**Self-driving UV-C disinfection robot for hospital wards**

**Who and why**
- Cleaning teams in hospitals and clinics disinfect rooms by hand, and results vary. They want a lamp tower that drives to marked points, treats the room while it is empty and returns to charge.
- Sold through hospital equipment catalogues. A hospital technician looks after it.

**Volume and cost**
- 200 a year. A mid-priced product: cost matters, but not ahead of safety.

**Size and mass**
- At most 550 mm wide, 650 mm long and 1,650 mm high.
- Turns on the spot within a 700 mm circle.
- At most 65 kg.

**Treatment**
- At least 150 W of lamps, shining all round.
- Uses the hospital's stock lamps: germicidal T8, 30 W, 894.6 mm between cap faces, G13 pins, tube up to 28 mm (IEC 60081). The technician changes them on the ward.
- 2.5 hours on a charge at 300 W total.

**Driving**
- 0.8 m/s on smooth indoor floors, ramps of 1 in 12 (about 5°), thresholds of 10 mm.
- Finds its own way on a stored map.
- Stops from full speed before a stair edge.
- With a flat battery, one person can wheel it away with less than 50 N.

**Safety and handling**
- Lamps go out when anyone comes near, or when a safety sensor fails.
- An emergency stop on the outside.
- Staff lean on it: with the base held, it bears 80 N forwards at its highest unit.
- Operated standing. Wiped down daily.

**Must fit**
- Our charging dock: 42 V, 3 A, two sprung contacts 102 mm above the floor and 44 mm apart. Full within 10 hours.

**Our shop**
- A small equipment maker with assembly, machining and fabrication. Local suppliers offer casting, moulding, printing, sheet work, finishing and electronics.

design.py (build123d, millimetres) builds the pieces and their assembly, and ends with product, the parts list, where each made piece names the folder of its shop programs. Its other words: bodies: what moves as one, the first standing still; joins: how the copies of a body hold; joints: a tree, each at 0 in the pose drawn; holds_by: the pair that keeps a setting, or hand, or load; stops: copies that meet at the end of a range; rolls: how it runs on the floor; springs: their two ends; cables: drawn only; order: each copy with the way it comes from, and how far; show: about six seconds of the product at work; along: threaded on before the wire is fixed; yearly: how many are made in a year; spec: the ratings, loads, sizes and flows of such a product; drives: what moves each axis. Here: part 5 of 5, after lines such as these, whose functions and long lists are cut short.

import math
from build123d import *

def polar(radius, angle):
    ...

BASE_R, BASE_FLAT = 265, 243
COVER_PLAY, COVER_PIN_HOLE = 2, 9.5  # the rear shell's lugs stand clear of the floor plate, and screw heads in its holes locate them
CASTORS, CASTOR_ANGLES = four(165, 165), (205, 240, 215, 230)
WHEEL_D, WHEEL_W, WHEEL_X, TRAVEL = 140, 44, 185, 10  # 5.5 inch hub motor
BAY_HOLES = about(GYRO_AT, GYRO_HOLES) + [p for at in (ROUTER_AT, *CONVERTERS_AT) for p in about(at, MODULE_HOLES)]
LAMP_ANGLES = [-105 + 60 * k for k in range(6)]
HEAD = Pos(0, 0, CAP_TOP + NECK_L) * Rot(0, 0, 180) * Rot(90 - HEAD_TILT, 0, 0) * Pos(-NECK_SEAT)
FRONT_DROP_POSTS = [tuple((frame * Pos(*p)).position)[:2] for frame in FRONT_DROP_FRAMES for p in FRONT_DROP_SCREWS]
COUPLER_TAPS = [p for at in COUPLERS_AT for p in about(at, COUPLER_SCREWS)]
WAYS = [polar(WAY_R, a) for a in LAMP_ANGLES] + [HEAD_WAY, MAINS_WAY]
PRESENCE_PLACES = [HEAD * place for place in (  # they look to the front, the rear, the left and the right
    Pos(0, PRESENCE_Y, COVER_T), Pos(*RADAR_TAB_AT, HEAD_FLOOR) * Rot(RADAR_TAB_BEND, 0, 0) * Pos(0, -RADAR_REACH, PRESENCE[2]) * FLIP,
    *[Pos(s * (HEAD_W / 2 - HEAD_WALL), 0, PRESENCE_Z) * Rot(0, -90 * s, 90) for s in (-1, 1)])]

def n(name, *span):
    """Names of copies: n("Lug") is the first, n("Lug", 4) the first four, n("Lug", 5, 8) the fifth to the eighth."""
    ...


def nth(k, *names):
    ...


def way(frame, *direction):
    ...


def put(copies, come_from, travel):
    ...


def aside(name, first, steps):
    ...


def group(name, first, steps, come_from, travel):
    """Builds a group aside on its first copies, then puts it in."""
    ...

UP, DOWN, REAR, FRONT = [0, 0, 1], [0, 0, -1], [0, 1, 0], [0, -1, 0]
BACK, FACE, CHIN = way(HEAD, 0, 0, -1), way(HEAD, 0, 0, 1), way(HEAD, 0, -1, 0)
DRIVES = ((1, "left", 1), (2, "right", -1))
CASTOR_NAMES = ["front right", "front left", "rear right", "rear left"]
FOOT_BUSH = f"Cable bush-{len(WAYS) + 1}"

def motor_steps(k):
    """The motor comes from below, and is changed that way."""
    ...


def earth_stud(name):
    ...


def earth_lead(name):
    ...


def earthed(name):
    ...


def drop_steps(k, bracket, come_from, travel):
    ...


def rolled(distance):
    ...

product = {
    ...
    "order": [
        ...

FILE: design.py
        put(n("Lug screw", 4), DOWN, 80),
        put(nth(1, "Gyro", "Router") + n("Converter", 2), UP, 90), put(n("Bay screw", len(BAY_HOLES)), UP, 90),
        put(nth(1, "Computer", "Computer heat sink"), UP, 90), put(n("Computer screw", 4), UP, 90),
        *[step for k in (1, 2) for step in drop_steps(k + 2, nth(k, "Front drop bracket"), UP, 90)], put(n("Front drop screw", len(FRONT_DROP_POSTS)), UP, 90),
        *group("tower", n("Deck"), [
            put(n("Fan clinch nut", 4), UP, 20), *earthed("Deck"),
            put(n("Cable bush", len(WAYS)) + n("Lamp bush", 7, 12), UP, 20), put(n("Lamp holder", 6), DOWN, 20), put(n("Holder screw", 12), DOWN, 40),
            *[step for k, name in enumerate(("Mains coupler", "Tower coupler"), 1) for step in
              group(name.lower(), nth(k, "Coupler bracket"), [put(n(name), REAR, 40), put(n(f"{name} nut"), FRONT, 40)], DOWN, 40)],
            put(n("Coupler bracket screw", len(COUPLER_TAPS)), DOWN, 60), put(n("Duct"), UP, 30),
            put(nth(1, "Fan frame", "Fan rotor", "Fan leads"), DOWN, 40), put(n("Fan filter"), DOWN, 40), put(n("Fan screw", 4), DOWN, 50),
            put(n("Pillar", 3), UP, 50), put(n("Pillar screw", 3), DOWN, 60),
            put(n("Deck post", 4), DOWN, 50), put(n("Deck post screw", 4), UP, 80),
            *group("foot", n("Foot plate"), [
                put(n("Carrier clinch nut", 2), DOWN, 20), *earthed("Foot plate"), put(n("Duct seal"), DOWN, 20), put(n("Lamp bush", 6) + [FOOT_BUSH, "Foot trim-1"], UP, 20),
                *group("ballasts", n("Ballast carrier"), [put(n("Ballast clinch nut", 6), REAR, 40), put(n("Ballast", 3), FRONT, 30), put(n("Ballast screw", 6), FRONT, 50)], UP, 20),
                put(n("Carrier screw", 2), UP, 270)], UP, 20),
            put(n("Tie rod", 3), UP, 360),
            *group("reflector", n("Reflector"), [earth_stud("Reflector"), *[put(nth(k, "Reflector"), UP, 830) for k in range(2, 7)]], UP, 840), *earth_lead("Reflector"),
            *group("top", n("Top plate"), [*earthed("Top plate"), put(n("Head coupler"), DOWN, 40), put(n("Head coupler nut"), UP, 40), put(n("Cap post", 3), UP, 20), put(n("Cap screw", 3), DOWN, 30)], UP, 40),
            put(n("Tie washer", 3), UP, 50), put(n("Tie nut", 3), UP, 50),
            *group("collar", n("Collar"), [put(n("Lug", 7, 10), DOWN, 20)], UP, 930),
            put(n("Lug screw", 5, 8), DOWN, 250)], UP, 260),
        put(n("Deck post screw", 5, 8), DOWN, 80), put(n("Deck screw", 6), UP, 40), put(nth(1, "Mains coupler plug", "Tower coupler plug"), REAR, 140),
        *[step for k, _, _ in DRIVES for step in motor_steps(k)],
        aside("filter", n("Filter cover"), [put(n("Filter mat"), UP, 20)]), {"put": ["@filter"], "path": [[0, 0, -12], [0, 300, 0]]},
        aside("rear shell", n("Rear shell"), [put(n("Lug", 2), DOWN, 30), *group("rear rim", n("Rear rim"), [earth_stud("Rear rim")], UP, 20), *earth_lead("Rear rim")]),
        {"put": ["@rear shell"], "path": [[0, 0, -COVER_PLAY / 2], [0, 200, 0]]},
        put(n("Deck screw", 7, 8), UP, 40), put(n("Cover pin", 2), DOWN, 80),
        *[{"put": nth(k, "UV lamp", "UV lamp caps"), "path": [[0, 0, 100], [*polar(120, angle), 0]]} for k, angle in enumerate(LAMP_ANGLES, 1)],
        put(n("Lamp holder", 7, 12), UP, 50), put(n("Holder screw", 13, 24), UP, 50),
        {"put": n("Head coupler plug"), "path": [[0, 0, -15], [*polar(-50, 45), 0], [0, 0, 130]]},
        *group("cap", n("Cap"), [
            put(nth(1, "Stop button body", "Stop button head"), UP, 30), put(n("Stop button nut"), DOWN, 90), put(n("Stop button contacts"), DOWN, 90),
            put(nth(1, "Start button body", "Start button"), UP, 50), put(n("Start button nut"), DOWN, 90),
            *group("head", n("Head shell"), [
                put(n("Cover insert", 4) + n("Screen insert", 4), BACK, 50),
                *group("neck", n("Neck"), [put(n("Neck plug"), DOWN, 20), put(n("Neck plate"), UP, 20)], BACK, 90), put(n("Chin screw", 2), CHIN, 100),
                put(nth(1, "Touchscreen frame", "Touchscreen panel"), BACK, 60),
                *group("screen carrier", n("Screen carrier"), [put(n("Screen board standoff", 4) + n("Speaker standoff", 4), FACE, 40), put(n("Screen pad", 2), FACE, 10), put(n("Screen board"), BACK, 40),
                                                              put(nth(1, "Speaker frame", "Speaker magnet", "Speaker cone", "Speaker terminals"), BACK, 40), put(n("Head screw", 5, 12), BACK, 40),
                                                              put(nth(2, "Presence sensor"), way(PRESENCE_PLACES[1], 0, 0, -1), 20)], BACK, 60),
                put(n("Head screw", 4), BACK, 60),
                *[{"put": nth(k, "Presence sensor"), "path": [way(HEAD, inward, 0, 0), way(HEAD, 0, 0, -50)]} for k, inward in ((3, 5), (4, -5))],
                *group("head cover", n("Head cover"), [put(n("Presence sensor"), FACE, 10)], BACK, 20), put(n("Cover screw", 4), BACK, 20)], UP, 20),
            *group("lid", n("Lid plate"), [*earthed("Lid plate"), put(n("Lid bush"), DOWN, 20)], DOWN, 90), put(n("Neck screw", 2), DOWN, 90)], UP, 90),
        put(n("Cap screw", 4, 6), UP, 300),
        put(nth(1, "Antenna elbow", "Antenna whip"), UP, 20),
    ],
    "show": [
        {"move": {f"{name} swivel": 90 - angle for name, angle in zip(CASTOR_NAMES, CASTOR_ANGLES)}, "seconds": 0.8},
        {"move": rolled(600), "seconds": 2},
        {"move": {"left suspension": TRAVEL, "right suspension": TRAVEL}, "seconds": 0.4},
        {"move": {"left suspension": 0, "right suspension": 0}, "seconds": 0.4},
        {"move": rolled(1000), "seconds": 1.6},
        {"light": True, "seconds": 1},
        {"move": {"fan": 1440}, "seconds": 1.6},
    ],
    "spec": {
        "size": [2 * BASE_FLAT, None, 1480],
        "grams": 52000,
        "volts": 37, "watts": 300, "run_hours": 2.5,
        # Head, neck and column bear this with the base held. Standing free with its brakes on, the robot rears at about 35 N on the head: it is wheeled with the brake release thrown.
        "loads": [{"on": "Head shell-1", "newtons": 80, "way": FRONT}],
    },
}
